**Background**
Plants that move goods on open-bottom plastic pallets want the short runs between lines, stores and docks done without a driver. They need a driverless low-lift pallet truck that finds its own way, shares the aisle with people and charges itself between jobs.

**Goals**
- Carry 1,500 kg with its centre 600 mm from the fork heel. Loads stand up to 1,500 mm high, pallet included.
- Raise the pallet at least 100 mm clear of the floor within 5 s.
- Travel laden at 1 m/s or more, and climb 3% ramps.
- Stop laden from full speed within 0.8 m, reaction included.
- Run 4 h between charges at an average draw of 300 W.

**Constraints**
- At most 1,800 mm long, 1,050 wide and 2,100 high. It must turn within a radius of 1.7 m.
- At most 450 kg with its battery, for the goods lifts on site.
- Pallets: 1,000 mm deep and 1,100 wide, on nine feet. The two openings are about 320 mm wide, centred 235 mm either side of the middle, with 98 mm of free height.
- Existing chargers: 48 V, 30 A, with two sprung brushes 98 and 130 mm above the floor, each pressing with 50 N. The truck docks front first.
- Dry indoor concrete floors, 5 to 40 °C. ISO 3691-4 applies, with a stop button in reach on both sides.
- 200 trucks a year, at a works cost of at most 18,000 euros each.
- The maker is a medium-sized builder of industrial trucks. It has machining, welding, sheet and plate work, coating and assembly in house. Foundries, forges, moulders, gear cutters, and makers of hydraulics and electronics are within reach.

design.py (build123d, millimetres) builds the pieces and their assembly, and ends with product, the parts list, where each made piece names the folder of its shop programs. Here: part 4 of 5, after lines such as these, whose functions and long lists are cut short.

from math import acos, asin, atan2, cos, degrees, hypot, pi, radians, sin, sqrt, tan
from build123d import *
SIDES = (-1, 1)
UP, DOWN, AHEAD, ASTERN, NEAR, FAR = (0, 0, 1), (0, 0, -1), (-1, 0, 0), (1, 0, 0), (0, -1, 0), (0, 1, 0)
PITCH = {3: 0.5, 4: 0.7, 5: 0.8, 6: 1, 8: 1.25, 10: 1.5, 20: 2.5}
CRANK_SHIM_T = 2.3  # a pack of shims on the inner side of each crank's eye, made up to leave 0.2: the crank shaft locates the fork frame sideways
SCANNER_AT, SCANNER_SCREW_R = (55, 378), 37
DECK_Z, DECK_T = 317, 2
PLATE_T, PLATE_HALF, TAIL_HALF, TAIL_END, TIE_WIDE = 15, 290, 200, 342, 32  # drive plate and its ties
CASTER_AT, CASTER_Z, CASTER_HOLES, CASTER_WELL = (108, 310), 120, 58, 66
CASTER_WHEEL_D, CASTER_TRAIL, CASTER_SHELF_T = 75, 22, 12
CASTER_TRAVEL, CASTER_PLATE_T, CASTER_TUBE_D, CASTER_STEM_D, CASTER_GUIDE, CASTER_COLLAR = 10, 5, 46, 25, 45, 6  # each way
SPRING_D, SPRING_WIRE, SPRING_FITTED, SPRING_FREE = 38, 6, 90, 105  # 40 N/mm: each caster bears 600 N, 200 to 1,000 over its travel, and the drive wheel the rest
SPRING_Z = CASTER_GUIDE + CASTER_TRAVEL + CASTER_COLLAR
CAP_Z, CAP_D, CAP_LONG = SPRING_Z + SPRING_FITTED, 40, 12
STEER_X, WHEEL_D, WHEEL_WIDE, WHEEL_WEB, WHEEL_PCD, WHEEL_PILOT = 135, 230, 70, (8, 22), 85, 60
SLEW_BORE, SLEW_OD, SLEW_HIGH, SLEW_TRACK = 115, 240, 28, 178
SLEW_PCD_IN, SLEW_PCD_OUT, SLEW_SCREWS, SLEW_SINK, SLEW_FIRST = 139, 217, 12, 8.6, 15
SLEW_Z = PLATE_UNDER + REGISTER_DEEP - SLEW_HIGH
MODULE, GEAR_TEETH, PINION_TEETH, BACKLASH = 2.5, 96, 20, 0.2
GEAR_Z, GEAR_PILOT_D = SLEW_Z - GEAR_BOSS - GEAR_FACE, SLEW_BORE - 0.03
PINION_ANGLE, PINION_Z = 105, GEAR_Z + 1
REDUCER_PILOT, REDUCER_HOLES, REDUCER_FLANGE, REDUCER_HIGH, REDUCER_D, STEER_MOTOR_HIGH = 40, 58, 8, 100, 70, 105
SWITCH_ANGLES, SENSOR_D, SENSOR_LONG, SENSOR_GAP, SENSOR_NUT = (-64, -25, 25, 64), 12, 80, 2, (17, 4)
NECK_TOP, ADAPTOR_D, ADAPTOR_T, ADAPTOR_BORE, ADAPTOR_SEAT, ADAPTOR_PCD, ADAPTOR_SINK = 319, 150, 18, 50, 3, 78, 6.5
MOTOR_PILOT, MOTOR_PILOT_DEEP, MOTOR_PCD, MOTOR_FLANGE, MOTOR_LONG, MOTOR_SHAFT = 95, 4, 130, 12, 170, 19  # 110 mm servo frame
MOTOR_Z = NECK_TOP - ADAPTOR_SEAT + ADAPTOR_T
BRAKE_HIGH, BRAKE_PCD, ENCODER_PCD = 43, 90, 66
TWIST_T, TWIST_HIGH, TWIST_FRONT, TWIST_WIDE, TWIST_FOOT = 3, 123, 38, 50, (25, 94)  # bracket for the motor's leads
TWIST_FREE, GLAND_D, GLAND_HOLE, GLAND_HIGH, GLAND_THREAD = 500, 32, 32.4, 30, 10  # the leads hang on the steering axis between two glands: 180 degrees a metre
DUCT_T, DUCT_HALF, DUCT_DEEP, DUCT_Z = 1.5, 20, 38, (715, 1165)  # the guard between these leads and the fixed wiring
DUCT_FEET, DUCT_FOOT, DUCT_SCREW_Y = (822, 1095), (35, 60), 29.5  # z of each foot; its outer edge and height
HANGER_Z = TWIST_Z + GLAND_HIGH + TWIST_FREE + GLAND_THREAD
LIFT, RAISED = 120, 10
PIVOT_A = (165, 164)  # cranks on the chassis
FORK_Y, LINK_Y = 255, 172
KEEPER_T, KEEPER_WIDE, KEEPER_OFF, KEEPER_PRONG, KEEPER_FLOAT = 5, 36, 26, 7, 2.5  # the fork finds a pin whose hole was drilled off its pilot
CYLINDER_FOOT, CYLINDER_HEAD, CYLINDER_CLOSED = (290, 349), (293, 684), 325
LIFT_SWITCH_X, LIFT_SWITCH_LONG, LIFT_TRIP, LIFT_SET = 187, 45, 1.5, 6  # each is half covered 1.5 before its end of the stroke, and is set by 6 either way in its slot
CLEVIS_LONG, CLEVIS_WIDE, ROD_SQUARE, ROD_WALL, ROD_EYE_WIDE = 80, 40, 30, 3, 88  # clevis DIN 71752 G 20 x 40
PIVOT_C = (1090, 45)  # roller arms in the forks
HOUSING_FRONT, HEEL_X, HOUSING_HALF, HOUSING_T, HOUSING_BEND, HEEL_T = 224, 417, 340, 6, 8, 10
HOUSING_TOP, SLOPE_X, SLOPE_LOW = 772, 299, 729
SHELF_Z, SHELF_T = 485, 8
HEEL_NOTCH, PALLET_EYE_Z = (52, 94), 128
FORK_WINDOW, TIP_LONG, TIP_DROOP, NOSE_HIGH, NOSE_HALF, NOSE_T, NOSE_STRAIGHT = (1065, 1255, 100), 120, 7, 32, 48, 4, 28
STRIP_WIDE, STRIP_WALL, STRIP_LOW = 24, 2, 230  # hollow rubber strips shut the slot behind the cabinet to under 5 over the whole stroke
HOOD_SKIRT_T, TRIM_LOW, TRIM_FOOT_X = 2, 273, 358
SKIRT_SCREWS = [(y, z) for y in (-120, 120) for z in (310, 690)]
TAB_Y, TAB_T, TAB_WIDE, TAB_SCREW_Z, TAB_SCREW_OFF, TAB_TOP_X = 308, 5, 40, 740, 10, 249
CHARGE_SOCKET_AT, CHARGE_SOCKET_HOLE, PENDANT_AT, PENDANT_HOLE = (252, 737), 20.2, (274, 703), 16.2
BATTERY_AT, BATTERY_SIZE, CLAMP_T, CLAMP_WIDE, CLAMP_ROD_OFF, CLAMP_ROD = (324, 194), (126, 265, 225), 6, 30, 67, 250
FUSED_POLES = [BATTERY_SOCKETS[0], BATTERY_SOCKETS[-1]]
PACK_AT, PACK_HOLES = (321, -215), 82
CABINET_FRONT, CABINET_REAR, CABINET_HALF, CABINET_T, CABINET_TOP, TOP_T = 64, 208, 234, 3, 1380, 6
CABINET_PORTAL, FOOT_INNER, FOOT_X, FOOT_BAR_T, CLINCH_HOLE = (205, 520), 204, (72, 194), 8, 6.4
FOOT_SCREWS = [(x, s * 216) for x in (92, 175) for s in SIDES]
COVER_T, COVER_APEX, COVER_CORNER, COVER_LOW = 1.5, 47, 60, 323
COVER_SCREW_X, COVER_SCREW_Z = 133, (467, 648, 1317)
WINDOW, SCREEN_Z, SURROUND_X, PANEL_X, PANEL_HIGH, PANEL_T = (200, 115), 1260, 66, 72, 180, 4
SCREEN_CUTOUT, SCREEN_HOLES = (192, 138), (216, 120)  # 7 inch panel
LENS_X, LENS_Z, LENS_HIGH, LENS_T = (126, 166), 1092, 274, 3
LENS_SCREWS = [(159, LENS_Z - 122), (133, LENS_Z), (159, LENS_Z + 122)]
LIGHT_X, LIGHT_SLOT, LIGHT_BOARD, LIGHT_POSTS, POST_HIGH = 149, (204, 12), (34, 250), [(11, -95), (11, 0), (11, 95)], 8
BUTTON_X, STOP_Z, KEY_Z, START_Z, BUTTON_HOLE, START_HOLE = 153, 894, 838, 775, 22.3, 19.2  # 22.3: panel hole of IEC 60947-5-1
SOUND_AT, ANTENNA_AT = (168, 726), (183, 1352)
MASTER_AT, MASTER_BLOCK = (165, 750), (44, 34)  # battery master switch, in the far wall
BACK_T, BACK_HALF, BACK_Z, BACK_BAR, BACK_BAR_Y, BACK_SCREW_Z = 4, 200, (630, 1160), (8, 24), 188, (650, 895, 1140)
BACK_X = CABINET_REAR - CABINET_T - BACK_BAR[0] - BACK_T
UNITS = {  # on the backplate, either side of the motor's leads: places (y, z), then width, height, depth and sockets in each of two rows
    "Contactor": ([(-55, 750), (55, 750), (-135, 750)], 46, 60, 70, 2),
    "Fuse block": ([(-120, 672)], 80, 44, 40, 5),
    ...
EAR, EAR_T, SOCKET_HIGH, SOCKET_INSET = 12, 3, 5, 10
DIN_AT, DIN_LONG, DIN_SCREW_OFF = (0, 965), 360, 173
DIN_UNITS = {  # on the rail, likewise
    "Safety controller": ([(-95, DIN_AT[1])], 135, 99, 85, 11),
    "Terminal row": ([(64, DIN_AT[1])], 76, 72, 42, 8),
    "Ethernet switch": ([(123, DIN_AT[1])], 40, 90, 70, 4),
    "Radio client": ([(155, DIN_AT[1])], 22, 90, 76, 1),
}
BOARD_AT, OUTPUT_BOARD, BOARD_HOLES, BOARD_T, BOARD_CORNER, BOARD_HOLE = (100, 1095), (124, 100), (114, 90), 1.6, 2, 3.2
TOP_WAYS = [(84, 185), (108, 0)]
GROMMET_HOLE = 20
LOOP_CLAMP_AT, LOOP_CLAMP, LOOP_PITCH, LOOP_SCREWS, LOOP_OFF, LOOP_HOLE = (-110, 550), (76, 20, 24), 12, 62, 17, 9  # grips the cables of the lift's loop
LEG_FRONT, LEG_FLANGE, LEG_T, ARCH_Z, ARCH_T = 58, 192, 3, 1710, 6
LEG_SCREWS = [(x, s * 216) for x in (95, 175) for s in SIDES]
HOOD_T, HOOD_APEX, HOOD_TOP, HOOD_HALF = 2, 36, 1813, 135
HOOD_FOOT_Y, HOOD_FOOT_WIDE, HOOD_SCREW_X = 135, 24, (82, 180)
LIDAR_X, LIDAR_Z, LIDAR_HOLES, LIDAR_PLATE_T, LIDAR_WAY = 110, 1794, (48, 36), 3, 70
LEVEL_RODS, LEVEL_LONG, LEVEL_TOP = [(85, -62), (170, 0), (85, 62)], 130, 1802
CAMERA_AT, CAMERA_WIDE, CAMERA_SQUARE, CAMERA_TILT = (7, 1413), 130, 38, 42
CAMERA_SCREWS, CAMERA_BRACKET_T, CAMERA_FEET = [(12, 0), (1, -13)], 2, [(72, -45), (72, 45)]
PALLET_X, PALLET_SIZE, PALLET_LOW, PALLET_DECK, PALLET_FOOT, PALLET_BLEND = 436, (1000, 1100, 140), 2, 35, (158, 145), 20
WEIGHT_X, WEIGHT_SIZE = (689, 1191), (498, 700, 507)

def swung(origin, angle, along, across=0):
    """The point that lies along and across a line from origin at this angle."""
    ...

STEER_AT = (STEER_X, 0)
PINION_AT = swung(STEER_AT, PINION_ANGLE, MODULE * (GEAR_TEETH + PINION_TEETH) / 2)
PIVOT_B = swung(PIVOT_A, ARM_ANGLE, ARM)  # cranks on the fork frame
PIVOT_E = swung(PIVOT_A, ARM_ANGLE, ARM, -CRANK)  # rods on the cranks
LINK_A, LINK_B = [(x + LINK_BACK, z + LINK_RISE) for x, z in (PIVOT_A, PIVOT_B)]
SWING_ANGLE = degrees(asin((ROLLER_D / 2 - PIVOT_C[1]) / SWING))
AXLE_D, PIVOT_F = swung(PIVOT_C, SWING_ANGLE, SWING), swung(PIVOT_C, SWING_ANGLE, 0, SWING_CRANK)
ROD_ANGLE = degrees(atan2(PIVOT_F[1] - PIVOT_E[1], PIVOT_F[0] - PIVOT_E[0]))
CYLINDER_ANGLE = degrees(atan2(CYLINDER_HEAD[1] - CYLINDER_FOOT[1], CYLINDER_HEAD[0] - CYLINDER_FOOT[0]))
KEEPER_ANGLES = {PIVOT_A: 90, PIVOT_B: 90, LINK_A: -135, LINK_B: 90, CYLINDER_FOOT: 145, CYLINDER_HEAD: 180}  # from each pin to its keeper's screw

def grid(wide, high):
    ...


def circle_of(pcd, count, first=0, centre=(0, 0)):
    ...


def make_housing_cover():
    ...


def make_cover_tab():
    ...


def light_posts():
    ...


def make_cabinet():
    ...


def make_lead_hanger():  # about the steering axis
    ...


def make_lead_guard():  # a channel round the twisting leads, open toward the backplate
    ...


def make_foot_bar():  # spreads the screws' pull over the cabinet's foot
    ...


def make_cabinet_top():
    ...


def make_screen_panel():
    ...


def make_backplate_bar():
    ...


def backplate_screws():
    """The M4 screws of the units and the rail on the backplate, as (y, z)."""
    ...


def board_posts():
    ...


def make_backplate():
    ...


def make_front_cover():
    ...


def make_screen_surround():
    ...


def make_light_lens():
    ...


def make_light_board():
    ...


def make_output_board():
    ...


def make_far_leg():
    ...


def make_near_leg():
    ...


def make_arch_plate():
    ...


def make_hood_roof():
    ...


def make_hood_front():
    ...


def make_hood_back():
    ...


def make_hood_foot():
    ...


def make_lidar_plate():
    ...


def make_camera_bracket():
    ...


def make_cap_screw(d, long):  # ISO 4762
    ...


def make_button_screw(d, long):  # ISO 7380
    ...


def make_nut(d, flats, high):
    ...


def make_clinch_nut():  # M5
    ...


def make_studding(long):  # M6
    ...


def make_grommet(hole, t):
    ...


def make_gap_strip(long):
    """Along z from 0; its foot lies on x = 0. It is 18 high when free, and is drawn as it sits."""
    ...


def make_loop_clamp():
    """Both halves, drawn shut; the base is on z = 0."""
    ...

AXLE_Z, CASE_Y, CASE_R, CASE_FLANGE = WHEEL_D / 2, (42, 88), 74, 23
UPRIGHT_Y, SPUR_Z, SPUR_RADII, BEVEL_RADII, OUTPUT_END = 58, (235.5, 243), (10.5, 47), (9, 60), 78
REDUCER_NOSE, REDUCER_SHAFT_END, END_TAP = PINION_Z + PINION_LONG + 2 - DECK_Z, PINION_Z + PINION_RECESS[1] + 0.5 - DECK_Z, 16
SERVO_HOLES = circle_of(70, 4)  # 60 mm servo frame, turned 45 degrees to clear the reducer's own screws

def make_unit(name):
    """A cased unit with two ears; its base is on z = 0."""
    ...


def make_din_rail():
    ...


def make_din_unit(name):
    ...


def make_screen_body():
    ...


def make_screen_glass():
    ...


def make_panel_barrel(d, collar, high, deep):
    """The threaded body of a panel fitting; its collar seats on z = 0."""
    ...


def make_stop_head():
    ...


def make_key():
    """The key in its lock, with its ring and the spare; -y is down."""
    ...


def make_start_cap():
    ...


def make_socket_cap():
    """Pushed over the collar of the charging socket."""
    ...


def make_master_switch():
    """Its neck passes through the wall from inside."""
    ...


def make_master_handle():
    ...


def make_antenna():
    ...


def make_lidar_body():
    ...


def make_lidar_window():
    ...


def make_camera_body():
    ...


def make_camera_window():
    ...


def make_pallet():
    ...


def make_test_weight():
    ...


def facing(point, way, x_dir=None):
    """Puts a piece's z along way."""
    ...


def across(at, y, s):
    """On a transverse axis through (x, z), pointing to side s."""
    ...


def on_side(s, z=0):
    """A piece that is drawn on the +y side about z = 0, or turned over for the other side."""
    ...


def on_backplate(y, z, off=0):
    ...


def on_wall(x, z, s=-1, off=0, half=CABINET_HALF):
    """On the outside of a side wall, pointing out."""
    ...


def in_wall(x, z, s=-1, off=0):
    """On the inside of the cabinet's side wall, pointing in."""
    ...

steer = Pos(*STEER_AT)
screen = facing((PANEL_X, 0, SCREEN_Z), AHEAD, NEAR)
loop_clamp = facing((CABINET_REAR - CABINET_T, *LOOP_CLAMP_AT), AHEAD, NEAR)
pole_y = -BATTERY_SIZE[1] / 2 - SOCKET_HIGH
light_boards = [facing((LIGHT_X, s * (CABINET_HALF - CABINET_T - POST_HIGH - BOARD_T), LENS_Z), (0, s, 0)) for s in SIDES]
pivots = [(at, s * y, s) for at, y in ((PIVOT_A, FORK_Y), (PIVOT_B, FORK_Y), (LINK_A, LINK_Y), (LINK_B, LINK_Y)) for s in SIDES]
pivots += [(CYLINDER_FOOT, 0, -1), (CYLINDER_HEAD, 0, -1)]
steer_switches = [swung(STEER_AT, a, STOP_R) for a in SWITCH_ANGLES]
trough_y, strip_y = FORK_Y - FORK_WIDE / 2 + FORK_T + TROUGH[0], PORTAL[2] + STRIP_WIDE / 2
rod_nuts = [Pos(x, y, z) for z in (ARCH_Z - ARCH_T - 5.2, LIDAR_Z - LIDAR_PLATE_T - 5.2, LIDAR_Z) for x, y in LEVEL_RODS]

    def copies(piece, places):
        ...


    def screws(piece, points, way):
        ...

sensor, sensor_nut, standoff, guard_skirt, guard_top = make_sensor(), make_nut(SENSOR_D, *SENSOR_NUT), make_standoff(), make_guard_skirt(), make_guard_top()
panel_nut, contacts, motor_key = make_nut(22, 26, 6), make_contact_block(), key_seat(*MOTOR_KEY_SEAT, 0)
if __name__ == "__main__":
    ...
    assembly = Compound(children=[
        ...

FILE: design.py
        on_wall(*CHARGE_SOCKET_AT, half=HOUSING_HALF) * make_socket_cap(),  # Charge socket cap
        on_wall(*CHARGE_SOCKET_AT, off=-HOUSING_T - 3, half=HOUSING_HALF) * make_nut(20, 23, 3),  # Charge socket nut
        on_wall(*PENDANT_AT, half=HOUSING_HALF) * make_panel_barrel(16, 20, 6, 14),  # Pendant socket
        on_wall(*PENDANT_AT, off=-HOUSING_T - 3, half=HOUSING_HALF) * make_nut(16, 19, 3),  # Pendant socket nut
        *copies(make_cover_tab(), [Pos(0, s * TAB_Y) for s in SIDES]),  # Cover tab
        *screws(make_button_screw(5, 12), [(HOUSING_FRONT, s * TAB_Y + k * TAB_SCREW_OFF, TAB_SCREW_Z) for s in SIDES for k in SIDES], AHEAD),  # Tab screw
        Pos() * make_housing_cover(),  # Housing cover
        *screws(make_button_screw(5, 8), [(HEEL_X + HOOD_SKIRT_T, y, z) for y, z in SKIRT_SCREWS], ASTERN),  # Skirt screw
        *screws(make_button_screw(5, 8), [(TAB_TOP_X, s * TAB_Y, HOUSING_TOP + HOOD_SKIRT_T) for s in SIDES], UP),  # Lid screw
        *copies(make_gap_strip(HOUSING_TOP - STRIP_WIDE - STRIP_LOW), [Pos(HOUSING_FRONT, s * strip_y, STRIP_LOW) for s in SIDES]),  # Side gap strip
        across((HOUSING_FRONT, HOUSING_TOP - STRIP_WIDE / 2), -strip_y - STRIP_WIDE / 2, 1) * make_gap_strip(2 * strip_y + STRIP_WIDE),  # Top gap strip
        Pos() * make_cabinet(),  # Cabinet
        Pos(0, 0, CABINET_TOP - TOP_T / 2) * make_cabinet_top(),  # Cabinet top
        Pos(PANEL_X, 0, SCREEN_Z) * make_screen_panel(),  # Screen panel
        steer * Pos(0, 0, HANGER_Z - TWIST_T / 2) * make_lead_hanger(),  # Lead hanger
        *copies(make_backplate_bar(), [Pos(BACK_X + BACK_T, s * BACK_BAR_Y) for s in SIDES]),  # Backplate bar
        *copies(make_clinch_nut(), [in_wall(COVER_SCREW_X, z, s) for s in SIDES for z in COVER_SCREW_Z] + [loop_clamp * facing((s * LOOP_SCREWS / 2, 0, -CABINET_T), DOWN) for s in SIDES]),  # Clinch nut
        *copies(make_foot_bar(), [on_side(s, DECK_Z + CABINET_T + FOOT_BAR_T / 2) for s in SIDES]),  # Foot bar
        *screws(make_cap_screw(8, 25), [(x, y, DECK_Z + CABINET_T + FOOT_BAR_T) for x, y in FOOT_SCREWS], UP),  # Cabinet screw
        *screws(make_grommet(GROMMET_HOLE, TOP_T), [(x, y, CABINET_TOP) for x, y in TOP_WAYS] + [(*TOP_WAYS[0], ARCH_Z)], UP),  # Grommet
        loop_clamp * make_loop_clamp(),  # Cable clamp
        *copies(make_cap_screw(5, 30), [loop_clamp * Pos(s * LOOP_SCREWS / 2, 0, LOOP_CLAMP[2]) for s in SIDES]),  # Cable clamp screw
        Pos(BACK_X) * make_backplate(),  # Backplate
        *screws(make_cap_screw(6, 10), [(BACK_X, s * BACK_BAR_Y, z) for s in SIDES for z in BACK_SCREW_Z], AHEAD),  # Backplate screw
        *copies(make_unit("Contactor"), [on_backplate(*p) for p in UNITS["Contactor"][0]]),  # Contactor
        on_backplate(*UNITS["Fuse block"][0][0]) * make_unit("Fuse block"),  # Fuse block
        on_backplate(*UNITS["Branch fuse block"][0][0]) * make_unit("Branch fuse block"),  # Branch fuse block
        on_backplate(*UNITS["Precharge unit"][0][0]) * make_unit("Precharge unit"),  # Precharge unit
        on_backplate(*UNITS["Traction drive"][0][0]) * make_unit("Traction drive"),  # Traction drive
        on_backplate(*UNITS["Steering drive"][0][0]) * make_unit("Steering drive"),  # Steering drive
        on_backplate(*UNITS["Voice unit"][0][0]) * make_unit("Voice unit"),  # Voice unit
        on_backplate(*UNITS["Converter"][0][0]) * make_unit("Converter"),  # Converter
        on_backplate(*UNITS["Vehicle computer"][0][0]) * make_unit("Vehicle computer"),  # Vehicle computer
        *copies(make_cap_screw(4, 8), [on_backplate(y, z, 1 if z == DIN_AT[1] else EAR_T) for y, z in backplate_screws()]),  # Unit screw, nylon patch
        *copies(make_cap_screw(4, 8), [on_backplate(DUCT_SCREW_Y, z, DUCT_T) for z in DUCT_FEET]),  # Unit screw, nylon patch
        Pos() * make_lead_guard(),  # Lead guard
        on_backplate(*DIN_AT) * make_din_rail(),  # DIN rail
        on_backplate(*DIN_UNITS["Safety controller"][0][0]) * make_din_unit("Safety controller"),  # Safety controller
        on_backplate(*DIN_UNITS["Terminal row"][0][0]) * make_din_unit("Terminal row"),  # Terminal row
        on_backplate(*DIN_UNITS["Ethernet switch"][0][0]) * make_din_unit("Ethernet switch"),  # Ethernet switch
        on_backplate(*DIN_UNITS["Radio client"][0][0]) * make_din_unit("Radio client"),  # Radio client
        on_backplate(*BOARD_AT, POST_HIGH) * make_output_board(),  # Output board
        *copies(make_light_board(), light_boards),  # Light board
        *copies(standoff, [on_backplate(y, z) for y, z in board_posts()] + [in_wall(x, z, s) for s in SIDES for x, z in light_posts()]),  # Standoff
        *copies(make_cap_screw(3, 6), [on_backplate(y, z, POST_HIGH + BOARD_T) for y, z in board_posts()] + [in_wall(x, z, s, POST_HIGH + BOARD_T) for s in SIDES for x, z in light_posts()]),  # Board screw
        *copies(make_light_lens(), [Pos(0, s * (CABINET_HALF + LENS_T / 2)) for s in SIDES]),  # Light lens
        *copies(make_button_screw(3, 6), [on_wall(x, z, s, LENS_T) for s in SIDES for x, z in LENS_SCREWS]),  # Lens screw
        *copies(make_panel_barrel(22, 29.5, 11, 13), [on_wall(BUTTON_X, STOP_Z, s) for s in SIDES]),  # Emergency stop body
        *copies(make_stop_head(), [on_wall(BUTTON_X, STOP_Z, s) for s in SIDES]),  # Emergency stop head
        *copies(panel_nut, [in_wall(BUTTON_X, STOP_Z, s) for s in SIDES]),  # Emergency stop nut
        *copies(contacts, [on_wall(BUTTON_X, STOP_Z, s) for s in SIDES]),  # Emergency stop contacts
        on_wall(BUTTON_X, KEY_Z) * make_panel_barrel(22, 27, 8, 13),  # Key switch
        on_wall(BUTTON_X, KEY_Z) * make_key(),  # Key
        in_wall(BUTTON_X, KEY_Z) * panel_nut,  # Key switch nut
        on_wall(BUTTON_X, KEY_Z) * contacts,  # Key switch contacts
        on_wall(*MASTER_AT, 1) * make_master_switch(),  # Master switch
        on_wall(*MASTER_AT, 1) * panel_nut,  # Master switch nut
        on_wall(*MASTER_AT, 1) * make_master_handle(),  # Master switch handle
        on_wall(BUTTON_X, START_Z) * make_panel_barrel(19, 22, 2, 30),  # Start button
        on_wall(BUTTON_X, START_Z) * make_start_cap(),  # Start button cap
        in_wall(BUTTON_X, START_Z) * make_nut(19, 22, 3),  # Start button nut
        on_wall(*ANTENNA_AT) * make_antenna(),  # Antenna
        in_wall(*ANTENNA_AT) * make_nut(12, 15, 3),  # Antenna nut
        screen * make_screen_body(),  # Touch screen
        screen * make_screen_glass(),  # Screen glass
        *copies(make_button_screw(4, 10), [screen * Pos(x, y, PANEL_X - SURROUND_X - 0.5) for x, y in grid(*SCREEN_HOLES)]),  # Screen screw
        Pos() * make_front_cover(),  # Front cover
        *copies(make_screen_surround(), [on_side(s, SCREEN_Z) for s in SIDES]),  # Screen surround
        *copies(make_cap_screw(5, 8), [on_wall(COVER_SCREW_X, z, s, COVER_T) for s in SIDES for z in COVER_SCREW_Z]),  # Cover screw
        Pos() * make_near_leg(),  # Near leg
        Pos() * make_far_leg(),  # Far leg
        Pos(0, 0, ARCH_Z - ARCH_T / 2) * make_arch_plate(),  # Arch plate
        *screws(make_cap_screw(6, 10), [(x, y, CABINET_TOP + LEG_T) for x, y in LEG_SCREWS], UP),  # Leg screw
        Pos() * make_hood_roof(),  # Hood roof
        Pos() * make_hood_front(),  # Hood front
        Pos(CABINET_REAR - HOOD_T) * make_hood_back(),  # Hood back
        *copies(make_hood_foot(), [on_side(s, ARCH_Z + ARCH_T / 2) for s in SIDES]),  # Hood foot
        *screws(make_cap_screw(5, 12), [(x, s * HOOD_FOOT_Y, ARCH_Z - ARCH_T) for x in HOOD_SCREW_X for s in SIDES], DOWN),  # Hood screw
        *copies(make_studding(LEVEL_LONG), [Pos(x, y, LEVEL_TOP) for x, y in LEVEL_RODS]),  # Levelling rod
        *copies(make_nut(6, 10, 5.2), rod_nuts),  # Levelling nut
        Pos(0, 0, LIDAR_Z - LIDAR_PLATE_T / 2) * make_lidar_plate(),  # Lidar plate
        Pos(LIDAR_X, 0, LIDAR_Z) * make_lidar_body(),  # Lidar
        Pos(LIDAR_X, 0, LIDAR_Z) * make_lidar_window(),  # Lidar window
        *screws(make_cap_screw(3, 8), [(LIDAR_X + x, y, LIDAR_Z - LIDAR_PLATE_T) for x, y in grid(*LIDAR_HOLES)], DOWN),  # Lidar screw
        Pos() * make_camera_bracket(),  # Camera bracket
        *screws(make_cap_screw(5, 8), [(x, y, CABINET_TOP + CAMERA_BRACKET_T) for x, y in CAMERA_FEET], UP),  # Bracket screw
        Pos(CAMERA_AT[0], 0, CAMERA_AT[1]) * make_camera_body(),  # Depth camera
        Pos(CAMERA_AT[0], 0, CAMERA_AT[1]) * make_camera_window(),  # Camera window
        *copies(make_button_screw(4, 8), [across((CAMERA_AT[0] + a, CAMERA_AT[1] + b), s * (CAMERA_WIDE / 2 + CAMERA_BRACKET_T), s) for s in SIDES for a, b in CAMERA_SCREWS]),  # Camera screw
        Pos(PALLET_X + PALLET_SIZE[0] / 2, 0, PALLET_LOW) * make_pallet(),  # Pallet

        *copies(make_test_weight(), [Pos(x, 0, PALLET_LOW + PALLET_SIZE[2]) for x in WEIGHT_X]),  # Test weight
    ])

    # ------------------------------------------------------------ the product
    def each(name, *which):
        """Copies by number: each("Pin", 4) is all four, each("Pin", 3, 4) the third to the fourth."""
        first, last = (1, which[0]) if len(which) == 1 else which
        return [f"{name}-{k}" for k in range(first, last + 1)]

    def one(*names):
        return [f"{name}-1" for name in names]

    def made(material, finish, *names):
        return {n: {"folder": n.lower().replace(" ", "_"), "material": material, "finish": finish} for n in names}

    def unit(name, material, finish, grams, threads=(), **more):
        return {"bought": name, "material": material, "finish": finish, "grams": grams, **({"threads": list(threads)} if threads else {}), **more}

    def tapped(d, points, start, end, pitch=None):
        return [{"male": False, "d": d, "pitch": pitch or PITCH[d], "from": [x, y, start], "to": [x, y, end]} for x, y in points]

    def male(d, pitch, start, end):
        return [{"male": True, "d": d, "pitch": pitch, "from": [0, 0, start], "to": [0, 0, end]}]

    def female(d, pitch, high):
        return tapped(d, [(0, 0)], 0, high, pitch)

    BLACK, GRAPHITE, WHITE, ZINC = "#1c2027 paint", "#38373a paint", "#dcdcd6 paint", "zinc steel"
    S235, S355, DC01, ALLOY = "mild steel S235", "structural steel S355", "steel DC01", "alloy steel 42CrMo4"
    SLEWING = "bolted crossed roller bearing 115 x 240 x 28, sealed, static 135 kN"
    GEARBOX = "upright wheel gearbox, spur and bevel reducer 30:1, 400 N m, taper roller output"
    TRACTION = "brushless servo motor 48 V 1.5 kW, 4.8 N m, 3000 rpm, 110 frame, commutated by the absolute encoder on its rear shaft"
    REDUCER = "planetary reducer 50:1, 70 frame, 70 N m, 140 N m peak, 20 mm shaft on taper rollers, 3.2 kN radial, clamp hub"
    STEERING = "servo motor 48 V 200 W, 0.64 N m, 3000 rpm, with absolute multi-turn safety encoder"
    BRAKE = "spring-applied brake 12 N m, 24 V, bore 19, 103 x 43, without hand release"
    ENCODER = "absolute single-turn safety encoder, serial position for commutation plus sine and cosine, 1024 periods, hollow shaft 10 with flat and clamp ring"
    WHEEL = "drive wheel 230 x 70, polyurethane on iron, 1200 kg"
    CASTER = "stabiliser swivel caster 75 x 32, polyurethane, 250 kg, on a sprung stem with 20 mm of travel"
    ROLLER = "load roller 80 x 88, polyurethane on steel, 900 kg"
    CYLINDER = "hydraulic cylinder 50/30 x 120, single acting, eye ends with spherical bearings for 25 mm pins, 180 bar, with hose burst valve"
    STOP = "mushroom emergency stop button for a 22 mm hole, 40 mm head, two NC contacts"
    KEY_SWITCH = "key switch for a 22 mm hole, maintained, two NO contacts, two keys"
    START = "lit push switch for a 19 mm hole, momentary, green, 24 V"
    CHARGE_SOCKET = "charging socket 20 mm, two poles, 30 A, with cap and lanyard"
    MASTER = "battery master switch 48 V 150 A for a 22 mm hole"
    GLAND = "split cable gland M32 x 1.5 with split lock nut, for three leads with plugs, 14, 6 and 6 mm"
    PENDANT = "circular connector 16 mm, panel socket, 6 pins"
    ANTENNA = "puck antenna 2.4 and 5 GHz, M12 stud"
    SCREEN = "touch screen 7 inch, Ethernet, 24 V 6 W"
    LIDAR = "navigation lidar, 360 degree dome, 24 V 7 W"
    CAMERA = "depth camera 24 V 4 W"
    # the screws of the drive, the casters, the power pack and the arch, all set screws and the clamp rods go in with medium thread lock
    SCREWS = {"Deck screw": "ISO7380 M5x10", "Scanner screw": "ISO7380 M4x8", "Bar screw": "ISO10642 M5x25", "Bar lock nut": "ISO7040 M5", "Insulator screw": "ISO4762 M4x12",
              "Bar washer": "ISO7089 M5", "Terminal screw": "ISO10642 M5x35", "Axle set screw": "ISO4026 M6x8", "Pivot set screw": "ISO4026 M6x8", "Keeper screw, thread lock": "ISO4762 M6x16", "Clinch nut": "CLINCH M5",
              "Charge box screw": "ISO7380 M5x12", "Caster screw": "ISO4762 M8x16", "Outer ring screw": "ISO4762 M8x30", "Inner ring screw": "ISO4762 M8x50",
              "Sector screw": "ISO4762 M8x25", "Wheel screw": "ISO4762 M10x30", "Adaptor screw, thread lock": "ISO4762 M6x16", "Motor screw": "ISO4762 M8x25", "Brake screw": "ISO4762 M5x50", "Long brake screw": "ISO4762 M5x55",
              "Encoder screw, thread lock": "ISO4762 M3x8", "Reducer screw": "ISO4762 M6x16", "Steering motor screw": "ISO4762 M4x16", "Pinion screw, thread lock": "ISO7380 M8x16",
              "Rod nut": "ISO4035 M20", "Pack screw": "ISO4762 M10x25", "Junction box screw": "ISO4762 M4x35", "Clamp rod": f"ROD M6x{CLAMP_ROD}", "Clamp nut": "ISO7040 M6", "Tab screw": "ISO7380 M5x12", "Skirt screw": "ISO7380 M5x8",
              "Lid screw": "ISO7380 M5x8", "Cabinet screw": "ISO4762 M8x25", "Cable clamp screw": "ISO4762 M5x30", "Backplate screw": "ISO4762 M6x10", "Unit screw, nylon patch": "ISO4762 M4x8", "Board screw": "ISO4762 M3x6",
              "Lens screw": "ISO7380 M3x6", "Screen screw": "ISO7380 M4x10", "Cover screw": "ISO4762 M5x8", "Leg screw": "ISO4762 M6x10", "Hood screw": "ISO4762 M5x12",
              "Levelling rod": f"ROD M6x{LEVEL_LONG}", "Levelling nut": "ISO4032 M6", "Lidar screw": "ISO4762 M3x8", "Bracket screw": "ISO4762 M5x8", "Camera screw": "ISO7380 M4x8",
              "Roller bearing outer ring": "BEARING 6204", "Roller bearing inner ring": "BEARING 6204"}
    barrel = male(SENSOR_D, 1, 0, SENSOR_LONG - 10)
    lock_nut = unit("sensor lock nut M12 x 1", "brass", "nickel", 4, female(SENSOR_D, 1, 4))
    small_bush = unit("flanged composite bush 20 x 23 x 16.5, flange 30", "steel with bronze and PTFE lining", "tin-plated steel", 15)
    pieces = {
        **made(S235, BLACK, "Base shell", "Floor plate", "Bumper rail", "Guard skirt", "Guard top", "Caster shelf", "Steering stop", "Switch post", "Charge mount", "Deck cover", "Charge box",
               "Housing shell", "Shelf", "Lift flag", "Battery stop", "Fork", "Fork tip", "Fork nose", "Fork stiffener", "Fork conduit", "Cabinet", "Cabinet top", "Screen panel", "Lead hanger", "Backplate bar", "Rod tube"),
        **made(S355, BLACK, "Cheek", "Crank lug", "Drive plate", "Deck tie", "Link post", "Cylinder beam", "Cylinder lug", "Heel plate", "Heel lug", "Heel gusset", "Link lug", "Head rib", "Pivot pad",
               "Bell crank", "Torque tube", "Upper link", "Rod stud", "Rod neck", "Rod eye", "Roller arm", "Arm web"),
        **made(S235, GRAPHITE, "Near leg", "Far leg", "Arch plate", "Hood foot"),
        **made(DC01, GRAPHITE, "Hood roof", "Hood front", "Hood back", "Camera bracket"),
        **made(DC01, WHITE, "Front cover", "Screen surround", "Housing cover"),
        **made(S235, ZINC, "Stop sector", "Cover tab", "Battery clamp", "Foot bar", "Lidar plate", "Pin keeper", "Lead bracket"),
        **made("galvanised steel DX51D", ZINC, "Backplate", "Lead guard"),
        **made(DC01, "blackened steel", "Charge shim"),
        **made(ALLOY, "blackened steel", "Ring gear", "Pinion", "Link pin", "Clevis pin", "Axle", "Pivot axle"),
        **made("aluminium 6061-T6", "aluminium", "Motor adaptor"),
        **made("acetal (POM)", "#14a04a plastic", "Charge insulator"),
        **made("copper", "nickel", "Charge bar"),
        **made("acrylic", "#a9a4ee plastic", "Light lens"),
        **made("FR4", "green", "Output board", "Light board"),
        **{name: {"bought": size} for name, size in SCREWS.items()},
        **{name: {"bought": SCREWS[name], "finish": ZINC} for name in ("Scanner screw", "Bar screw", "Terminal screw", "Charge box screw", "Tab screw", "Cover screw", "Lens screw", "Camera screw")},
        "Bumper": unit("pressure-sensing safety edge 24 x 28, formed to the rail, 8k2", "rubber", "black rubber", 950),
        "Safety scanner": unit("safety laser scanner 270 degrees, switchable fields, 24 V 4 W", "aluminium", "black plastic", 350, tapped(4, circle_of(2 * SCANNER_SCREW_R, 4), 0, -6)),
        "Caster plate": unit(CASTER, "steel", ZINC, 1150, tapped(CAP_D, [(0, 0)], CAP_Z + CAP_LONG, CAP_Z - 8, 1.5)),
        "Caster cap": unit(CASTER, "steel", ZINC, 140, male(CAP_D, 1.5, 0, CAP_LONG)),
        "Caster stem": unit(CASTER, "steel", "steel", 520),
        "Caster spring": unit(f"compression spring, wire {SPRING_WIRE}, outside {SPRING_D}, free length {SPRING_FREE}, 10 active coils, ground ends, 40 N/mm", "spring steel", "blackened spring steel", 265),
        "Caster fork": unit(CASTER, "steel", "black paint", 550),
        "Caster wheel": unit(CASTER, "polyurethane", "black plastic", 400),
        "Slewing outer ring": unit(SLEWING, "bearing steel", "ground steel", 3970),
        "Slewing inner ring": unit(SLEWING, "bearing steel", "ground steel", 2830),
        "Gearbox case": unit(GEARBOX, "cast iron", "dark grey paint", 12500, tapped(8, circle_of(SLEW_PCD_IN, SLEW_SCREWS), GEAR_Z, GEAR_Z - 12) + tapped(6, circle_of(ADAPTOR_PCD, 6), NECK_TOP, NECK_TOP - 16)),
        "Gearbox input": unit(GEARBOX, "steel", "steel", 240),
        "Gearbox shaft": unit(GEARBOX, "steel", "steel", 550),
        "Gearbox output": unit(GEARBOX, "steel", "steel", 2900, tapped(10, circle_of(WHEEL_PCD, 5), WHEEL_WEB[1], WHEEL_WEB[1] + 18)),
        "Drive wheel": unit(WHEEL, "cast iron", "dark grey paint", 4500),
        "Drive tyre": unit(WHEEL, "polyurethane", "#8c1f1a plastic", 1100),
        "Traction stator": unit(TRACTION, "aluminium", "black paint", 4600, tapped(5, circle_of(BRAKE_PCD, 3), MOTOR_LONG, MOTOR_LONG - 12)),
        "Traction rotor": unit(TRACTION, "steel", "steel", 2400),
        "Motor key": unit("feather key DIN 6885 A, 6 x 6 x 20", "steel", "steel", 5),
        "Pinion key": unit("feather key DIN 6885 A, 6 x 6 x 25", "steel", "steel", 7),
        "Pinion washer": unit("large washer ISO 7093 M8, 8.4 x 24 x 2", "steel", ZINC, 6),
        "Brake body": unit(BRAKE, "steel", ZINC, 1400, tapped(3, circle_of(ENCODER_PCD, 2, 90), BRAKE_HIGH, BRAKE_HIGH - 8)),
        "Brake disc": unit(BRAKE, "steel", "steel", 150),
        "Encoder body": unit(ENCODER, "aluminium", "black plastic", 80),
        "Encoder disc": unit(ENCODER, "aluminium", "aluminium", 15),
        "Steering reducer case": unit(REDUCER, "steel", "aluminium", 1600, tapped(4, SERVO_HOLES, REDUCER_HIGH, REDUCER_HIGH - 18)),
        "Steering reducer output": unit(REDUCER, "steel", "steel", 900, tapped(8, [(0, 0)], REDUCER_SHAFT_END, REDUCER_SHAFT_END + END_TAP)),
        "Steering reducer input": unit(REDUCER, "steel", "steel", 20),
        "Steering stator": unit(STEERING, "aluminium", "black paint", 750),
        "Steering rotor": unit(STEERING, "steel", "steel", 280),
        "Steering switch": unit("inductive proximity switch M12 x 1, 4 mm, 24 V PNP", "brass", "nickel", 30, barrel),
        "Lift switch": unit("inductive proximity switch M12 x 1, short body, 4 mm, 24 V PNP", "brass", "nickel", 20, male(SENSOR_D, 1, 0, LIFT_SWITCH_LONG - 10)),
        "Photo sensor": unit("photoelectric sensor M12 x 1, diffuse, 300 mm, 24 V PNP", "brass", "nickel", 30, barrel),
        "Pallet sensor": unit("photoelectric sensor M12 x 1, background suppression, fixed range 50 mm, 24 V PNP", "brass", "nickel", 30, barrel),
        "Steering switch nut": lock_nut, "Lift switch nut": lock_nut, "Photo sensor nut": lock_nut,
        "Link bush": unit("flanged composite bush 25 x 28 x 11.5, flange 35", "steel with bronze and PTFE lining", "tin-plated steel", 15),
        "Link shim": unit("shim ring 25 x 35 x 1, steel, DIN 988", "steel", "steel", 4),
        "Crank shim": unit(f"shim pack 25 x 35 x {CRANK_SHIM_T}, steel, of rings DIN 988", "steel", "steel", 8),
        "Crank bush": unit("plain composite bush ISO 3547, 20 x 23 x 20", "steel with bronze and PTFE lining", "tin-plated steel", 15),
        "Rod bush": small_bush, "Arm bush": small_bush,
        "Clevis circlip": unit("shaft circlip DIN 471 20 x 1.2, groove 19 x 1.3", "spring steel", "blackened spring steel", 1.5, flexible=True),
        "Clevis": unit("clevis DIN 71752 G 20 x 40, M20", "steel", ZINC, 550, [{"male": False, "d": 20, "pitch": PITCH[20], "from": [CLEVIS_LONG, 0, 0], "to": [40, 0, 0]}]),
        "Roller core": unit(ROLLER, "steel", "steel", 950),
        "Roller tread": unit(ROLLER, "polyurethane", "#8c1f1a plastic", 230),
        "Roller shim": unit("shim ring DIN 988 20 x 28 x 1.5", "steel", "steel", 4),
        "Cylinder barrel": unit(CYLINDER, "steel", "grey paint", 3300),
        "Cylinder rod": unit(CYLINDER, "steel, hard chromed", "chrome", 2200),
        "Power pack": unit("hydraulic power pack 48 V 1 kW, 3.6 l/min at 115 bar, relief 125 bar, check and lowering valves, pressure-compensated lowering throttle 3.6 l/min, 1 l tank", "aluminium", "grey paint", 9000, tapped(10, [(s * PACK_HOLES / 2, 0) for s in SIDES], 0, 20)),
        "Battery": unit("lithium iron phosphate battery 48 V 30 Ah, 150 A for 10 s, with BMS protection, thermistors, contactor, enable input, charger port and handles", "steel", "dark grey paint", 18000,
                        [{"male": False, "d": 8, "pitch": PITCH[8], "from": [x, pole_y, z], "to": [x, pole_y + 14, z]} for x, z in FUSED_POLES]),
        "Battery fuse": unit("battery terminal fuse 58 V 125 A, M8", "copper in a pa6 case", "red plastic", 45, male(8, PITCH[8], 0, -12)),
        "Charger fuse": unit("battery terminal fuse 58 V 30 A, M8", "copper in a pa6 case", "red plastic", 45, male(8, PITCH[8], 0, -12)),
        "Junction box": unit("junction box, six M12 sockets, four of them on a common plus and minus, all other pins wired to a 16-core trunk in its own gland", "pa6", "black plastic", 190),
        "Charge socket": unit(CHARGE_SOCKET, "pa6", "black plastic", 25, male(20, 1, 0, -16)),
        "Charge socket cap": unit(CHARGE_SOCKET, "tpe", "red plastic", 6),
        "Charge socket nut": unit(CHARGE_SOCKET, "brass", "nickel", 3, female(20, 1, 3)),
        "Master switch": unit(MASTER, "pa6", "black plastic", 160, male(22, 1.5, -CABINET_T, 8)),
        "Master switch nut": unit(MASTER, "pa6", "grey plastic", 4, female(22, 1.5, 6)),
        "Master switch handle": unit(MASTER, "pa6", "red plastic", 7),
        "Lead gland": unit(GLAND, "pa6", "grey plastic", 30, male(GLAND_D, 1.5, 0, -GLAND_THREAD)),
        "Lead gland nut": unit(GLAND, "pa6", "grey plastic", 3, female(GLAND_D, 1.5, 5)),
        "Pendant socket": unit(PENDANT, "zinc", "chrome", 14, male(16, 1, 0, -14)),
        "Pendant socket nut": unit(PENDANT, "brass", "nickel", 3, female(16, 1, 3)),
        "Grommet": unit("open rubber grommet, 20 mm hole, 14 mm bore, for 6 mm plate", "rubber", "black rubber", 3),
        "Shelf grommet": unit("open rubber grommet, 50 mm hole, 44 mm bore, for 8 mm plate", "rubber", "black rubber", 10),
        "Cable bush": unit("push-in rubber cable bush, 38 mm hole, 32 mm bore, 15 long", "rubber", "black rubber", 8),
        "Small cable bush": unit("push-in rubber cable bush, 22 mm hole, 16 mm bore, 15 long", "rubber", "black rubber", 4),
        **{name: unit("hollow rubber profile 24 x 18, wall 2, slip coated, self-adhesive foot, cut to length", "rubber EPDM", "black rubber", grams) for name, grams in (("Side gap strip", 85), ("Top gap strip", 75))},
        "Terminal sleeve": unit("brass spacer sleeve M5 x 20, bore 5.3, outside 8", "brass", "nickel", 5),
        "Cable lug": unit("bare ring terminal 6 mm2, M5", "copper, tinned", "tin", 2.2),
        "Cable clamp": unit("strain relief block for four cables of 7 to 9 mm", "pa6", "black plastic", 35),
        "Contactor": unit("DC contactor 48 V 100 A, coil 24 V, with mirror contact", "pa6", "black plastic", 380),
        "Fuse block": unit("fuse block 80 V with strip fuses 100 A, 40 A, 10 A and 3 A and a minus rail", "pa6", "black plastic", 190),
        "Branch fuse block": unit("fuse block 80 V with strip fuses 40 A and 15 A and a minus rail", "pa6", "black plastic", 130),
        "Precharge unit": unit("precharge relay, coil 24 V, with resistor 22 ohm 50 W", "aluminium", "aluminium", 120),
        "Traction drive": unit("servo drive 48 V, 40 A, 100 A peak, 24 V logic supply, CAN, safe torque off, absolute encoder input", "aluminium", "aluminium", 1100),
        "Steering drive": unit("servo drive 48 V, 7 A, 20 A peak, 24 V logic supply, CAN, safe torque off", "aluminium", "aluminium", 380),
        "Voice unit": unit("voice unit with speaker 24 V 5 W", "abs", "black plastic", 110),
        "Converter": unit("isolated DC converter 48 V to 24 V, 200 W", "aluminium", "aluminium", 480),
        "Vehicle computer": unit("vehicle computer with inertial sensor, CAN, Ethernet and I/O, 24 V 25 W", "aluminium", "dark grey paint", 1200),
        "DIN rail": unit(f"DIN rail 35 x 7.5, EN 60715, {DIN_LONG} long", "steel", ZINC, 115),
        "Safety controller": unit("modular safety controller with speed and position monitor for two axes, 28 inputs, 12 outputs, two relay outputs and a two-pole safe brake output 2 A, 24 V, for DIN rail", "pa6", "yellow plastic", 750),
        "Terminal row": unit("plug-in terminal blocks 2.5 mm2 with fused 24 V rail, for DIN rail", "pa6", "grey plastic", 90),
        "Ethernet switch": unit("Ethernet switch, 7 ports, power over Ethernet, 24 V, for DIN rail", "pa6", "blue plastic", 220),
        "Radio client": unit("wireless client 24 V with antenna lead, for DIN rail", "pa6", "black plastic", 150),
        "Standoff": unit("male-female hexagon standoff M3 x 8 + 3, 5.5 across flats, brass", "brass", "brass", 2, male(3, 0.5, 0, -3) + tapped(3, [(0, 0)], POST_HIGH, POST_HIGH - 6)),
        "Emergency stop body": unit(STOP, "pa6", "black plastic", 14, male(22, 1.5, 0, -13)),
        "Emergency stop head": unit(STOP, "pa6", "red plastic", 14),
        "Emergency stop nut": unit(STOP, "pa6", "grey plastic", 4, female(22, 1.5, 6)),
        "Emergency stop contacts": unit(STOP, "pa6", "grey plastic", 28),
        "Key switch": unit(KEY_SWITCH, "pa6", "black plastic", 30, male(22, 1.5, 0, -13)),
        "Key": unit(KEY_SWITCH, "brass", "nickel", 14),
        "Key switch nut": unit(KEY_SWITCH, "pa6", "grey plastic", 4, female(22, 1.5, 6)),
        "Key switch contacts": unit(KEY_SWITCH, "pa6", "grey plastic", 28),
        "Start button": unit(START, "stainless steel", "stainless steel", 20, male(19, 1, 0, -20)),
        "Start button cap": unit(START, "pc", "#2fe07a plastic", 1),
        "Start button nut": unit(START, "brass", "nickel", 3, female(19, 1, 3)),
        "Antenna": unit(ANTENNA, "abs", "black plastic", 45, male(12, 1, 0, -12)),
        "Antenna nut": unit(ANTENNA, "brass", "nickel", 2, female(12, 1, 3)),
        "Touch screen": unit(SCREEN, "abs", "grey plastic", 560),
        "Screen glass": unit(SCREEN, "glass", "#d9ccf5 plastic", 50),
        "Lidar": unit(LIDAR, "aluminium", "dark grey paint", 240, tapped(3, grid(*LIDAR_HOLES), 0, 7)),
        "Lidar window": unit(LIDAR, "pc", "#4a4d5c plastic", 25),
        "Depth camera": unit(CAMERA, "aluminium", "dark grey paint", 260, [{"male": False, "d": 4, "pitch": PITCH[4], "from": [a, s * CAMERA_WIDE / 2, b], "to": [a, s * (CAMERA_WIDE / 2 - 9), b]} for s in SIDES for a, b in CAMERA_SCREWS]),
        "Camera window": unit(CAMERA, "glass", "#8fa6bb plastic", 6),
        "Pallet": unit("nine-leg plastic pallet 1000 x 1100 x 140", "HDPE", "#4a72cc plastic", 10000, prop=True),
        "Test weight": unit("test weight 500 kg with lifting bar", "steel", "#171c24 paint", 500000, prop=True),
    }

    pieces["Drive plate"]["threads"] = tapped(SENSOR_D, steer_switches, 0, PLATE_T, 1)
    pieces["Arch plate"]["threads"] = tapped(6, LEVEL_RODS, -ARCH_T / 2, ARCH_T / 2)
    pieces["Shelf"]["threads"] = tapped(6, [(BATTERY_AT[0] + s * CLAMP_ROD_OFF, BATTERY_AT[1]) for s in SIDES], 0, SHELF_T)
    sensor_thread = lambda start, end: {"male": False, "d": SENSOR_D, "pitch": 1, "from": start, "to": end}
    pieces["Heel plate"]["threads"] = [sensor_thread([0, 0, PALLET_EYE_Z], [HEEL_T, 0, PALLET_EYE_Z])]
    pieces["Fork nose"]["threads"] = [sensor_thread([TIP_LONG - 1 - NOSE_T, 0, -NOSE_HIGH / 2], [TIP_LONG - 1, 0, -NOSE_HIGH / 2])]

    # the near side's copies come first
    pair = lambda name, k: each(name, 2 * k - 1, 2 * k)
    WING = {1: "near", 2: "far"}
    bodies = {
        "chassis": one("Base shell"),
        "drive unit": one("Slewing inner ring", "Ring gear", "Stop sector", "Gearbox case", "Motor adaptor", "Traction stator", "Brake body", "Brake screw", "Encoder body", "Lead bracket") + each("Lead gland", 2) + each("Lead gland nut", 2)
        + each("Inner ring screw", SLEW_SCREWS) + each("Sector screw", 2) + each("Adaptor screw, thread lock", 6) + each("Motor screw", 4) + each("Long brake screw", 2) + each("Encoder screw, thread lock", 2),
        "drive wheel": one("Gearbox output", "Drive wheel", "Drive tyre") + each("Wheel screw", 5),
        "gearbox shaft": one("Gearbox shaft"),
        "traction rotor": one("Gearbox input", "Traction rotor", "Brake disc", "Encoder disc") + each("Motor key", 2),
        "pinion": one("Steering reducer output", "Pinion", "Pinion key", "Pinion washer", "Pinion screw, thread lock"),
        "steering rotor": one("Steering reducer input", "Steering rotor"),
        "cranks": each("Bell crank", 2) + one("Torque tube") + each("Link bush", 8) + each("Crank bush", 2),
        "barrel": one("Cylinder barrel"),
        "ram": one("Cylinder rod"),
        "fork frame": one("Housing shell", "Heel plate", "Shelf", "Lift flag", "Top gap strip", "Shelf grommet", "Power pack", "Junction box", "Battery", "Battery fuse", "Charger fuse", "Battery clamp", "Pallet sensor",
                          "Charge socket", "Charge socket cap", "Charge socket nut", "Pendant socket", "Pendant socket nut", "Housing cover", "Pallet") + ["Cable bush-5"] + each("Small cable bush", 2, 3) + each("Crank shim", 3, 4)
        + [c for n in ("Head rib", "Fork", "Fork tip", "Fork nose", "Fork conduit", "Pivot axle", "Clamp rod", "Clamp nut", "Pack screw", "Junction box screw", "Cover tab", "Lid screw", "Side gap strip", "Test weight") for c in each(n, 2)]
        + [c for n in ("Heel lug", "Heel gusset", "Link lug", "Battery stop", "Fork stiffener", "Pivot pad", "Pivot set screw", "Tab screw", "Skirt screw") for c in each(n, 4)]
        + each("Photo sensor", 2) + each("Photo sensor nut", 3) + [f"{n}-{k}" for n in ("Link pin", "Pin keeper", "Keeper screw, thread lock") for k in (3, 4, 7, 8, 10)],
    }
    Y, Z = [0, 1, 0], [0, 0, 1]
    point = lambda at, y=0: [at[0], y, at[1]]
    hinge = lambda name, on, moves, at, axis, **more: {"name": name, "type": "hinge", "on": on, "moves": moves, "at": at, "axis": axis, **more}
    joints = [
        hinge("steer", "chassis", "drive unit", [*STEER_AT, SLEW_Z + SLEW_HIGH / 2], Z, range=[-90, 90]),
        hinge("drive", "drive unit", "drive wheel", [STEER_X, CASE_Y[0], AXLE_Z], Y),
        hinge("gearbox shaft", "drive unit", "gearbox shaft", [STEER_X, UPRIGHT_Y, AXLE_Z + 90], Z),
        hinge("traction rotor", "drive unit", "traction rotor", [*STEER_AT, MOTOR_Z], Z),
        hinge("pinion", "chassis", "pinion", [*PINION_AT, DECK_Z], Z),
        hinge("steering rotor", "chassis", "steering rotor", [*PINION_AT, DECK_Z + REDUCER_HIGH], Z),
        hinge("cranks", "chassis", "cranks", point(PIVOT_A, FORK_Y), Y),
        hinge("heel", "cranks", "fork frame", point(PIVOT_B, FORK_Y), Y),
        hinge("cylinder foot", "chassis", "barrel", point(CYLINDER_FOOT), Y),
        {"name": "lift", "type": "slide", "on": "barrel", "moves": "ram", "at": point(swung(CYLINDER_FOOT, CYLINDER_ANGLE, 250)), "axis": point(swung((0, 0), CYLINDER_ANGLE, 1)), "range": [-RAISED, LIFT - RAISED]},
    ]
    springs, stops = [], []
    loops = [{"between": ["ram", "fork frame"], "at": point(CYLINDER_HEAD), "axis": Y}]
    for k, s in zip(WING, SIDES):
        link, rod, arm, roller, stem, swivel, caster = (f"{WING[k]} {n}" for n in ("link", "rod", "roller arm", "roller", "caster stem", "caster", "caster wheel"))
        on_stem = lambda z: [CASTER_AT[0], s * CASTER_AT[1], CASTER_Z + z]
        bodies[link] = [f"Upper link-{k}"] + pair("Link bush", 4 + k) + pair("Link bush", 6 + k)
        bodies[rod] = [f"{n}-{k}" for n in ("Clevis", "Clevis pin", "Clevis circlip", "Rod nut", "Rod stud", "Rod tube", "Rod neck", "Rod eye")] + pair("Rod bush", k)
        bodies[arm] = [f"Arm web-{k}"] + [c for n in ("Roller arm", "Arm bush", "Axle", "Roller bearing inner ring", "Roller shim") for c in pair(n, k)] + each("Axle set screw", 4 * k - 3, 4 * k)
        bodies[roller] = [f"Roller core-{k}", f"Roller tread-{k}"] + pair("Roller bearing outer ring", k)
        bodies[stem], bodies[swivel], bodies[caster] = [f"Caster stem-{k}"], [f"Caster fork-{k}"], [f"Caster wheel-{k}"]
        joints += [hinge(link, "chassis", link, point(LINK_A, s * LINK_Y), Y),
                   hinge(rod, "cranks", rod, point(PIVOT_E, s * FORK_Y), Y),
                   hinge(arm, "fork frame", arm, point(PIVOT_C, s * FORK_Y), Y),
                   hinge(roller, arm, roller, point(AXLE_D, s * FORK_Y), Y),
                   {"name": stem, "type": "slide", "on": "chassis", "moves": stem, "at": on_stem(CASTER_GUIDE / 2), "axis": Z, "range": [-CASTER_TRAVEL, CASTER_TRAVEL]},
                   hinge(swivel, stem, swivel, on_stem(-23), Z),
                   hinge(caster, swivel, caster, [CASTER_AT[0] + CASTER_TRAIL, s * CASTER_AT[1], CASTER_WHEEL_D / 2], Y)]
        springs += [{"copy": f"Caster spring-{k}", "from": [stem, on_stem(SPRING_Z)], "to": ["chassis", on_stem(CAP_Z)]}]
        stops += [{"joint": stem, "at": end * CASTER_TRAVEL, "between": [f"Caster stem-{k}", f"Caster plate-{k}"]} for end in SIDES]
        loops += [{"between": [link, "fork frame"], "at": point(LINK_B, s * LINK_Y), "axis": Y}, {"between": [rod, arm], "at": point(PIVOT_F, s * FORK_Y), "axis": Y}]

    def joined(kind, a, *others):
        return [[a, b, kind] for group in others for b in ([group] if isinstance(group, str) else group)]

    # MIG fillets on plate, TIG on the covers, tacks on the conduits. The drive bridge is welded and milled first; the shell's seam to it stops 110 either side of the middle, clear of the slewing seat.
    # The charge mounts are plug welded at their tenons and filleted on their inner faces. The chassis frame is drilled and reamed in line, and only then gets its two thin guards
    joins = (joined("weld", "Base shell-1", one("Floor plate", "Drive plate"), each("Cheek", 2), each("Guard skirt", 2), each("Guard top", 2), each("Charge mount", 2), each("Deck tie", 2))
             + joined("weld", "Floor plate-1", "Bumper rail-1", each("Cheek", 2))
             + joined("weld", "Drive plate-1", each("Cheek", 2), each("Crank lug", 2), each("Link post", 4), each("Cylinder beam", 2), each("Cylinder lug", 2), each("Steering stop", 2), each("Deck tie", 2))
             + [j for beam in each("Cylinder beam", 2) for j in joined("weld", beam, each("Link post", 2, 3), each("Cylinder lug", 2))]
             + joined("weld", "Housing shell-1", one("Heel plate", "Shelf"), each("Head rib", 2), each("Fork", 2))
             + joined("weld", "Heel plate-1", "Shelf-1", each("Heel lug", 4), each("Heel gusset", 4), each("Link lug", 4), each("Head rib", 2), each("Fork", 2), each("Fork stiffener", 4))
             + joined("weld", "Shelf-1", "Lift flag-1", each("Link lug", 4), each("Battery stop", 4)) + joined("weld", "Cylinder beam-1", "Switch post-1")
             + joined("weld", "Torque tube-1", each("Bell crank", 2))
             + joined("weld", "Cabinet-1", one("Cabinet top", "Screen panel", "Lead hanger"), each("Backplate bar", 2))
             + joined("weld", "Front cover-1", each("Screen surround", 2))
             + joined("weld", "Arch plate-1", one("Near leg", "Far leg"))
             + joined("weld", "Hood front-1", "Hood roof-1", each("Hood foot", 2)) + joined("weld", "Hood back-1", "Hood roof-1", each("Hood foot", 2))
             + joined("glue", "Bumper rail-1", "Bumper-1")
             + joined("glue", "Housing shell-1", "Top gap strip-1", each("Side gap strip", 2)) + joined("press", "Heel plate-1", each("Small cable bush", 2, 3))
             + joined("press", "Cabinet-1", each("Clinch nut", 8)) + joined("press", "Drive plate-1", one("Cable bush", "Small cable bush"))
             + joined("press", "Base shell-1", "Cable bush-4") + joined("press", "Shelf-1", "Cable bush-5")
             + joined("snap", "DIN rail-1", one(*DIN_UNITS))
             + joined("clamp", "Steering rotor-1", "Steering reducer input-1") + joined("clamp", "Traction rotor-1", "Encoder disc-1") + joined("press", "Traction rotor-1", each("Motor key", 2))
             + joined("press", "Steering reducer output-1", "Pinion key-1") + joined("press", "Master switch-1", "Master switch handle-1")
             + joined("rests", "Pallet-1", each("Fork", 2)) + [[w, "Pallet-1", "rests"] for w in each("Test weight", 2)])
    for k in WING:
        joins += (joined("weld", f"Caster shelf-{k}", f"Cheek-{k}", f"Crank lug-{k}") + joined("weld", f"Guard skirt-{k}", f"Guard top-{k}")
                  + joined("weld", f"Fork-{k}", f"Fork tip-{k}", f"Fork nose-{k}", pair("Fork stiffener", k), pair("Pivot pad", k), f"Fork conduit-{k}") + joined("weld", f"Fork tip-{k}", f"Fork nose-{k}")
                  + joined("weld", f"Rod tube-{k}", f"Rod stud-{k}", f"Rod neck-{k}") + joined("weld", f"Rod neck-{k}", f"Rod eye-{k}") + joined("weld", f"Arm web-{k}", pair("Roller arm", k))
                  + joined("press", f"Bell crank-{k}", pair("Link bush", k), pair("Link bush", 2 + k), f"Crank bush-{k}")
                  + joined("press", f"Upper link-{k}", pair("Link bush", 4 + k), pair("Link bush", 6 + k))
                  + joined("press", f"Rod eye-{k}", pair("Rod bush", k)) + joined("press", f"Roller core-{k}", pair("Roller bearing outer ring", k))
                  + joined("press", f"Cheek-{k}", f"Cable bush-{1 + k}"))
    joins += [[f"Roller arm-{k}", f"Arm bush-{k}", "press"] for k in range(1, 5)] + [[f"Heel lug-{k}", f"Heel gusset-{k}", "weld"] for k in range(1, 5)]

    def put(names, way=UP, travel=300):
        return {"put": [names] if isinstance(names, str) else names, "from": list(way), "travel": travel}

    def led(names, *path):
        return {"put": [names] if isinstance(names, str) else names, "path": [list(p) for p in path]}

    def group(name, *steps):
        return {"group": name, "steps": list(steps)}

    def sideways(name, first, last, travel=100):
        """Copies that alternate between the near and the far side, each from its own."""
        return [put(each(name, first, last)[k::2], way, travel) for k, way in enumerate((NEAR, FAR))]

    def halves(name, count, travel=60):
        """The first half of the copies from the near side, the rest from the far side."""
        return [put(each(name, count // 2), NEAR, travel), put(each(name, count // 2 + 1, count), FAR, travel)]

    out_of = dict(zip(WING, (NEAR, FAR)))
    side = dict(zip(WING, SIDES))
    tilt = lambda angle, along, up=0: point(swung((0, 0), angle, along, up))

    def kept(n, *out):
        """A pin's keeper slides into its neck, and is screwed down; out: the way out from beside the pin."""
        at, _, s = pivots[n - 1]
        aside = (0, -30 * s, 0)
        return [led(f"Pin keeper-{n}", tilt(KEEPER_ANGLES[at], KEEPER_PRONG + 8.5), aside, *out), led(f"Keeper screw, thread lock-{n}", aside, *out)]

    def switched(k):
        """A lift switch with its outer nut goes into its slot, and gets the inner one."""
        return [led(f"@lift switch {k}", (0, 20, 0), (-25, 0, 0), (0, 0, 300)), led(f"Lift switch nut-{2 * k - 1}", (0, -20, 0), (0, 0, 300))]

    plate_screws = each("Unit screw, nylon patch", len(backplate_screws()) + len(DUCT_FEET))
    order = [
        group("drive bridge", put("Drive plate-1"), put(each("Link post", 2, 3)), put(each("Cylinder beam", 2)), put(each("Cylinder lug", 2)), put(["Link post-1", "Link post-4"]), put(each("Steering stop", 2), DOWN)),
        group("chassis frame", put("@drive bridge"), put("Switch post-1"), put(each("Cheek", 2), DOWN), put(each("Crank lug", 2), DOWN), put(each("Caster shelf", 2), DOWN), put("Base shell-1", AHEAD), put(each("Deck tie", 2)),
              put(each("Charge mount", 2), AHEAD), put("Floor plate-1", DOWN), put("Bumper rail-1", AHEAD)),
        group("chassis", put("@chassis frame"), *sideways("Guard top", 1, 2, 300), put(each("Guard skirt", 2), AHEAD)),
        *[group(f"{WING[k]} fork", put(f"Fork-{k}"), put(pair("Pivot pad", k), DOWN), put(pair("Fork stiffener", k), DOWN), put(f"Fork conduit-{k}", AHEAD, 1100), put(f"Fork tip-{k}"), put(f"Fork nose-{k}", tilt(-TIP_DROOP, 1))) for k in WING],
        group("fork weldment", put("Heel plate-1"), put("Shelf-1", AHEAD), put("Lift flag-1", DOWN), put(each("Battery stop", 4)), put(each("Heel lug", 4), AHEAD), put(each("Heel gusset", 4), AHEAD), put(each("Link lug", 4), AHEAD), put(each("Head rib", 2), AHEAD),
              put("Housing shell-1", AHEAD), put("@near fork", ASTERN), put("@far fork", ASTERN)),
        group("crank shaft", put("Torque tube-1"), *sideways("Bell crank", 1, 2), *sideways("Link bush", 1, 8, 30), *sideways("Crank bush", 1, 2)),
    ]
    for k in WING:
        order += [
            group(f"{WING[k]} caster", put([f"Caster {n}-{k}" for n in ("plate", "stem", "fork", "wheel")]), put(f"Caster spring-{k}"), put(f"Caster cap-{k}")),
            group(f"{WING[k]} link", put(f"Upper link-{k}"), *sideways("Link bush", 7 + 2 * k, 8 + 2 * k), *sideways("Link bush", 11 + 2 * k, 12 + 2 * k)),
            group(f"{WING[k]} rod", put(f"Rod tube-{k}"), put(f"Rod stud-{k}", tilt(ROD_ANGLE, -1)), put(f"Rod neck-{k}"), put(f"Rod eye-{k}"), *sideways("Rod bush", 2 * k - 1, 2 * k),
                  put(f"Rod nut-{k}", tilt(ROD_ANGLE, -1)), put(f"Clevis-{k}", tilt(ROD_ANGLE, -1))),
            group(f"{WING[k]} roller", put([f"Roller core-{k}", f"Roller tread-{k}"]),
                  *[put([f"Roller bearing outer ring-{n}", f"Roller bearing inner ring-{n}"], way) for n, way in ((2 * k - 1, NEAR), (2 * k, FAR))]),
            group(f"{WING[k]} roller arm", put(f"Arm web-{k}"), *sideways("Roller arm", 2 * k - 1, 2 * k), *sideways("Arm bush", 2 * k - 1, 2 * k), put(f"@{WING[k]} rod"),
                  put(f"@{WING[k]} roller", ASTERN), put(pair("Roller shim", k)), put(pair("Axle", k), FAR), put(each("Axle set screw", 4 * k - 3, 4 * k), tilt(SWING_ANGLE, 0, 1))),
        ]
    order += [
        group("battery", put("Battery-1"), put(one("Battery fuse", "Charger fuse"), NEAR)),
        group("fork frame", put("@fork weldment"),
              *[step for k in WING for step in (led(f"Photo sensor-{k}", tilt(-TIP_DROOP, 150)), led(f"Photo sensor nut-{k}", tilt(-TIP_DROOP, -85), (0, 0, -150)))],
              put("Pallet sensor-1", AHEAD), put("Photo sensor nut-3", AHEAD), put(each("Small cable bush", 2, 3), AHEAD),
              led(one("Cylinder barrel", "Cylinder rod"), (0, 0, -260), (-300, 0, 0)), put("Link pin-10", FAR, 450), *kept(10, (0, 0, 200)),
              put(["Shelf grommet-1", "Cable bush-5"], UP, 400), put("Power pack-1", UP, 400), put(each("Pack screw", 2), DOWN, 600), put("Junction box-1", UP, 400), put(each("Junction box screw", 2), UP, 400),
              put("@crank shaft", AHEAD, 400),
              *[step for k in WING for step in (
                  put(f"Crank shim-{2 + k}", DOWN), put(f"Link pin-{2 + k}", out_of[k], 150), *kept(2 + k, (0, 0, -200)),
                  put(f"@{WING[k]} roller arm", DOWN),
                  led(f"Clevis pin-{k}", (0, 50 * side[k], 0), (0, 0, -150)), led(f"Clevis circlip-{k}", (0, -15 * side[k], 0), (0, 0, -150)),
                  put(f"Pivot axle-{k}", out_of[k], 200), put(pair("Pivot set screw", k), DOWN),
                  put(f"@{WING[k]} link", AHEAD, 400), put(f"Link pin-{6 + k}", out_of[k], 250), *kept(6 + k, (-400, 0, 0)))],
              put("@battery", UP, 400), put(each("Clamp rod", 2), UP, 400), put("Battery clamp-1"), put(each("Clamp nut", 2)),
              put(one("Charge socket", "Charge socket cap"), NEAR), led("Charge socket nut-1", (0, 20, 0), (0, 0, 100)), put("Pendant socket-1", NEAR), led("Pendant socket nut-1", (0, 20, 0), (0, 0, 150)),
              put(each("Cover tab", 2)), put(each("Tab screw", 4), AHEAD), put("Housing cover-1", UP, 600), put(each("Skirt screw", 4), ASTERN, 1300), put(each("Lid screw", 2)),
              put(each("Side gap strip", 2), AHEAD), put("Top gap strip-1", AHEAD)),
        group("wheel gearbox", put(one("Gearbox case", "Gearbox input", "Gearbox shaft", "Gearbox output")), put(one("Drive wheel", "Drive tyre"), NEAR), put(each("Wheel screw", 5), NEAR)),
        group("steering gear", put("Ring gear-1"), put("Stop sector-1", DOWN), put(each("Sector screw", 2), DOWN)),
        group("steering reducer", put(one("Steering reducer case", "Steering reducer output", "Steering reducer input")), put("Pinion key-1", (*swung((0, 0), PINION_ANGLE + 180 + 180 / PINION_TEETH, 1), 0))),
        *[group(f"lift switch {k}", put(f"Lift switch-{k}"), put(f"Lift switch nut-{2 * k}", NEAR)) for k in (1, 2)],
        *[group(f"{name} {k}", put(f"Lead {name}-{2 * k - 1}"), put(f"Lead {name}-{2 * k}", way)) for name, way in (("gland", FAR), ("gland nut", AHEAD)) for k in (1, 2)],  # the halves close round the leads
        group("traction motor", put(one("Traction stator", "Traction rotor")), put(each("Motor key", 2), ASTERN), put(one("Brake body", "Brake disc")), put("Brake screw-1"),
              put(one("Encoder body", "Encoder disc")), put(each("Encoder screw, thread lock", 2)), put("Lead bracket-1"), put(each("Long brake screw", 2))),
        group("charging plate", put("Charge insulator-1"), put(each("Charge bar", 2), AHEAD), put(each("Bar screw", 4) + each("Terminal screw", 2), AHEAD),
              put(each("Bar washer", 4) + each("Terminal sleeve", 2), ASTERN), put(each("Cable lug", 2), ASTERN), put(each("Bar lock nut", 6), ASTERN), put("Charge box-1", ASTERN), put(each("Insulator screw", 4), ASTERN)),

        group("backplate", put("Backplate-1"), put(each("Contactor", 3) + one(*list(UNITS)[1:], "DIN rail"), AHEAD), put(plate_screws[:-len(DUCT_FEET)], AHEAD), put(one(*DIN_UNITS), AHEAD),
              put("Lead guard-1", AHEAD), put(plate_screws[-len(DUCT_FEET):], AHEAD), put(each("Standoff", 4), AHEAD), put("Output board-1", AHEAD), put(each("Board screw", 4), AHEAD)),
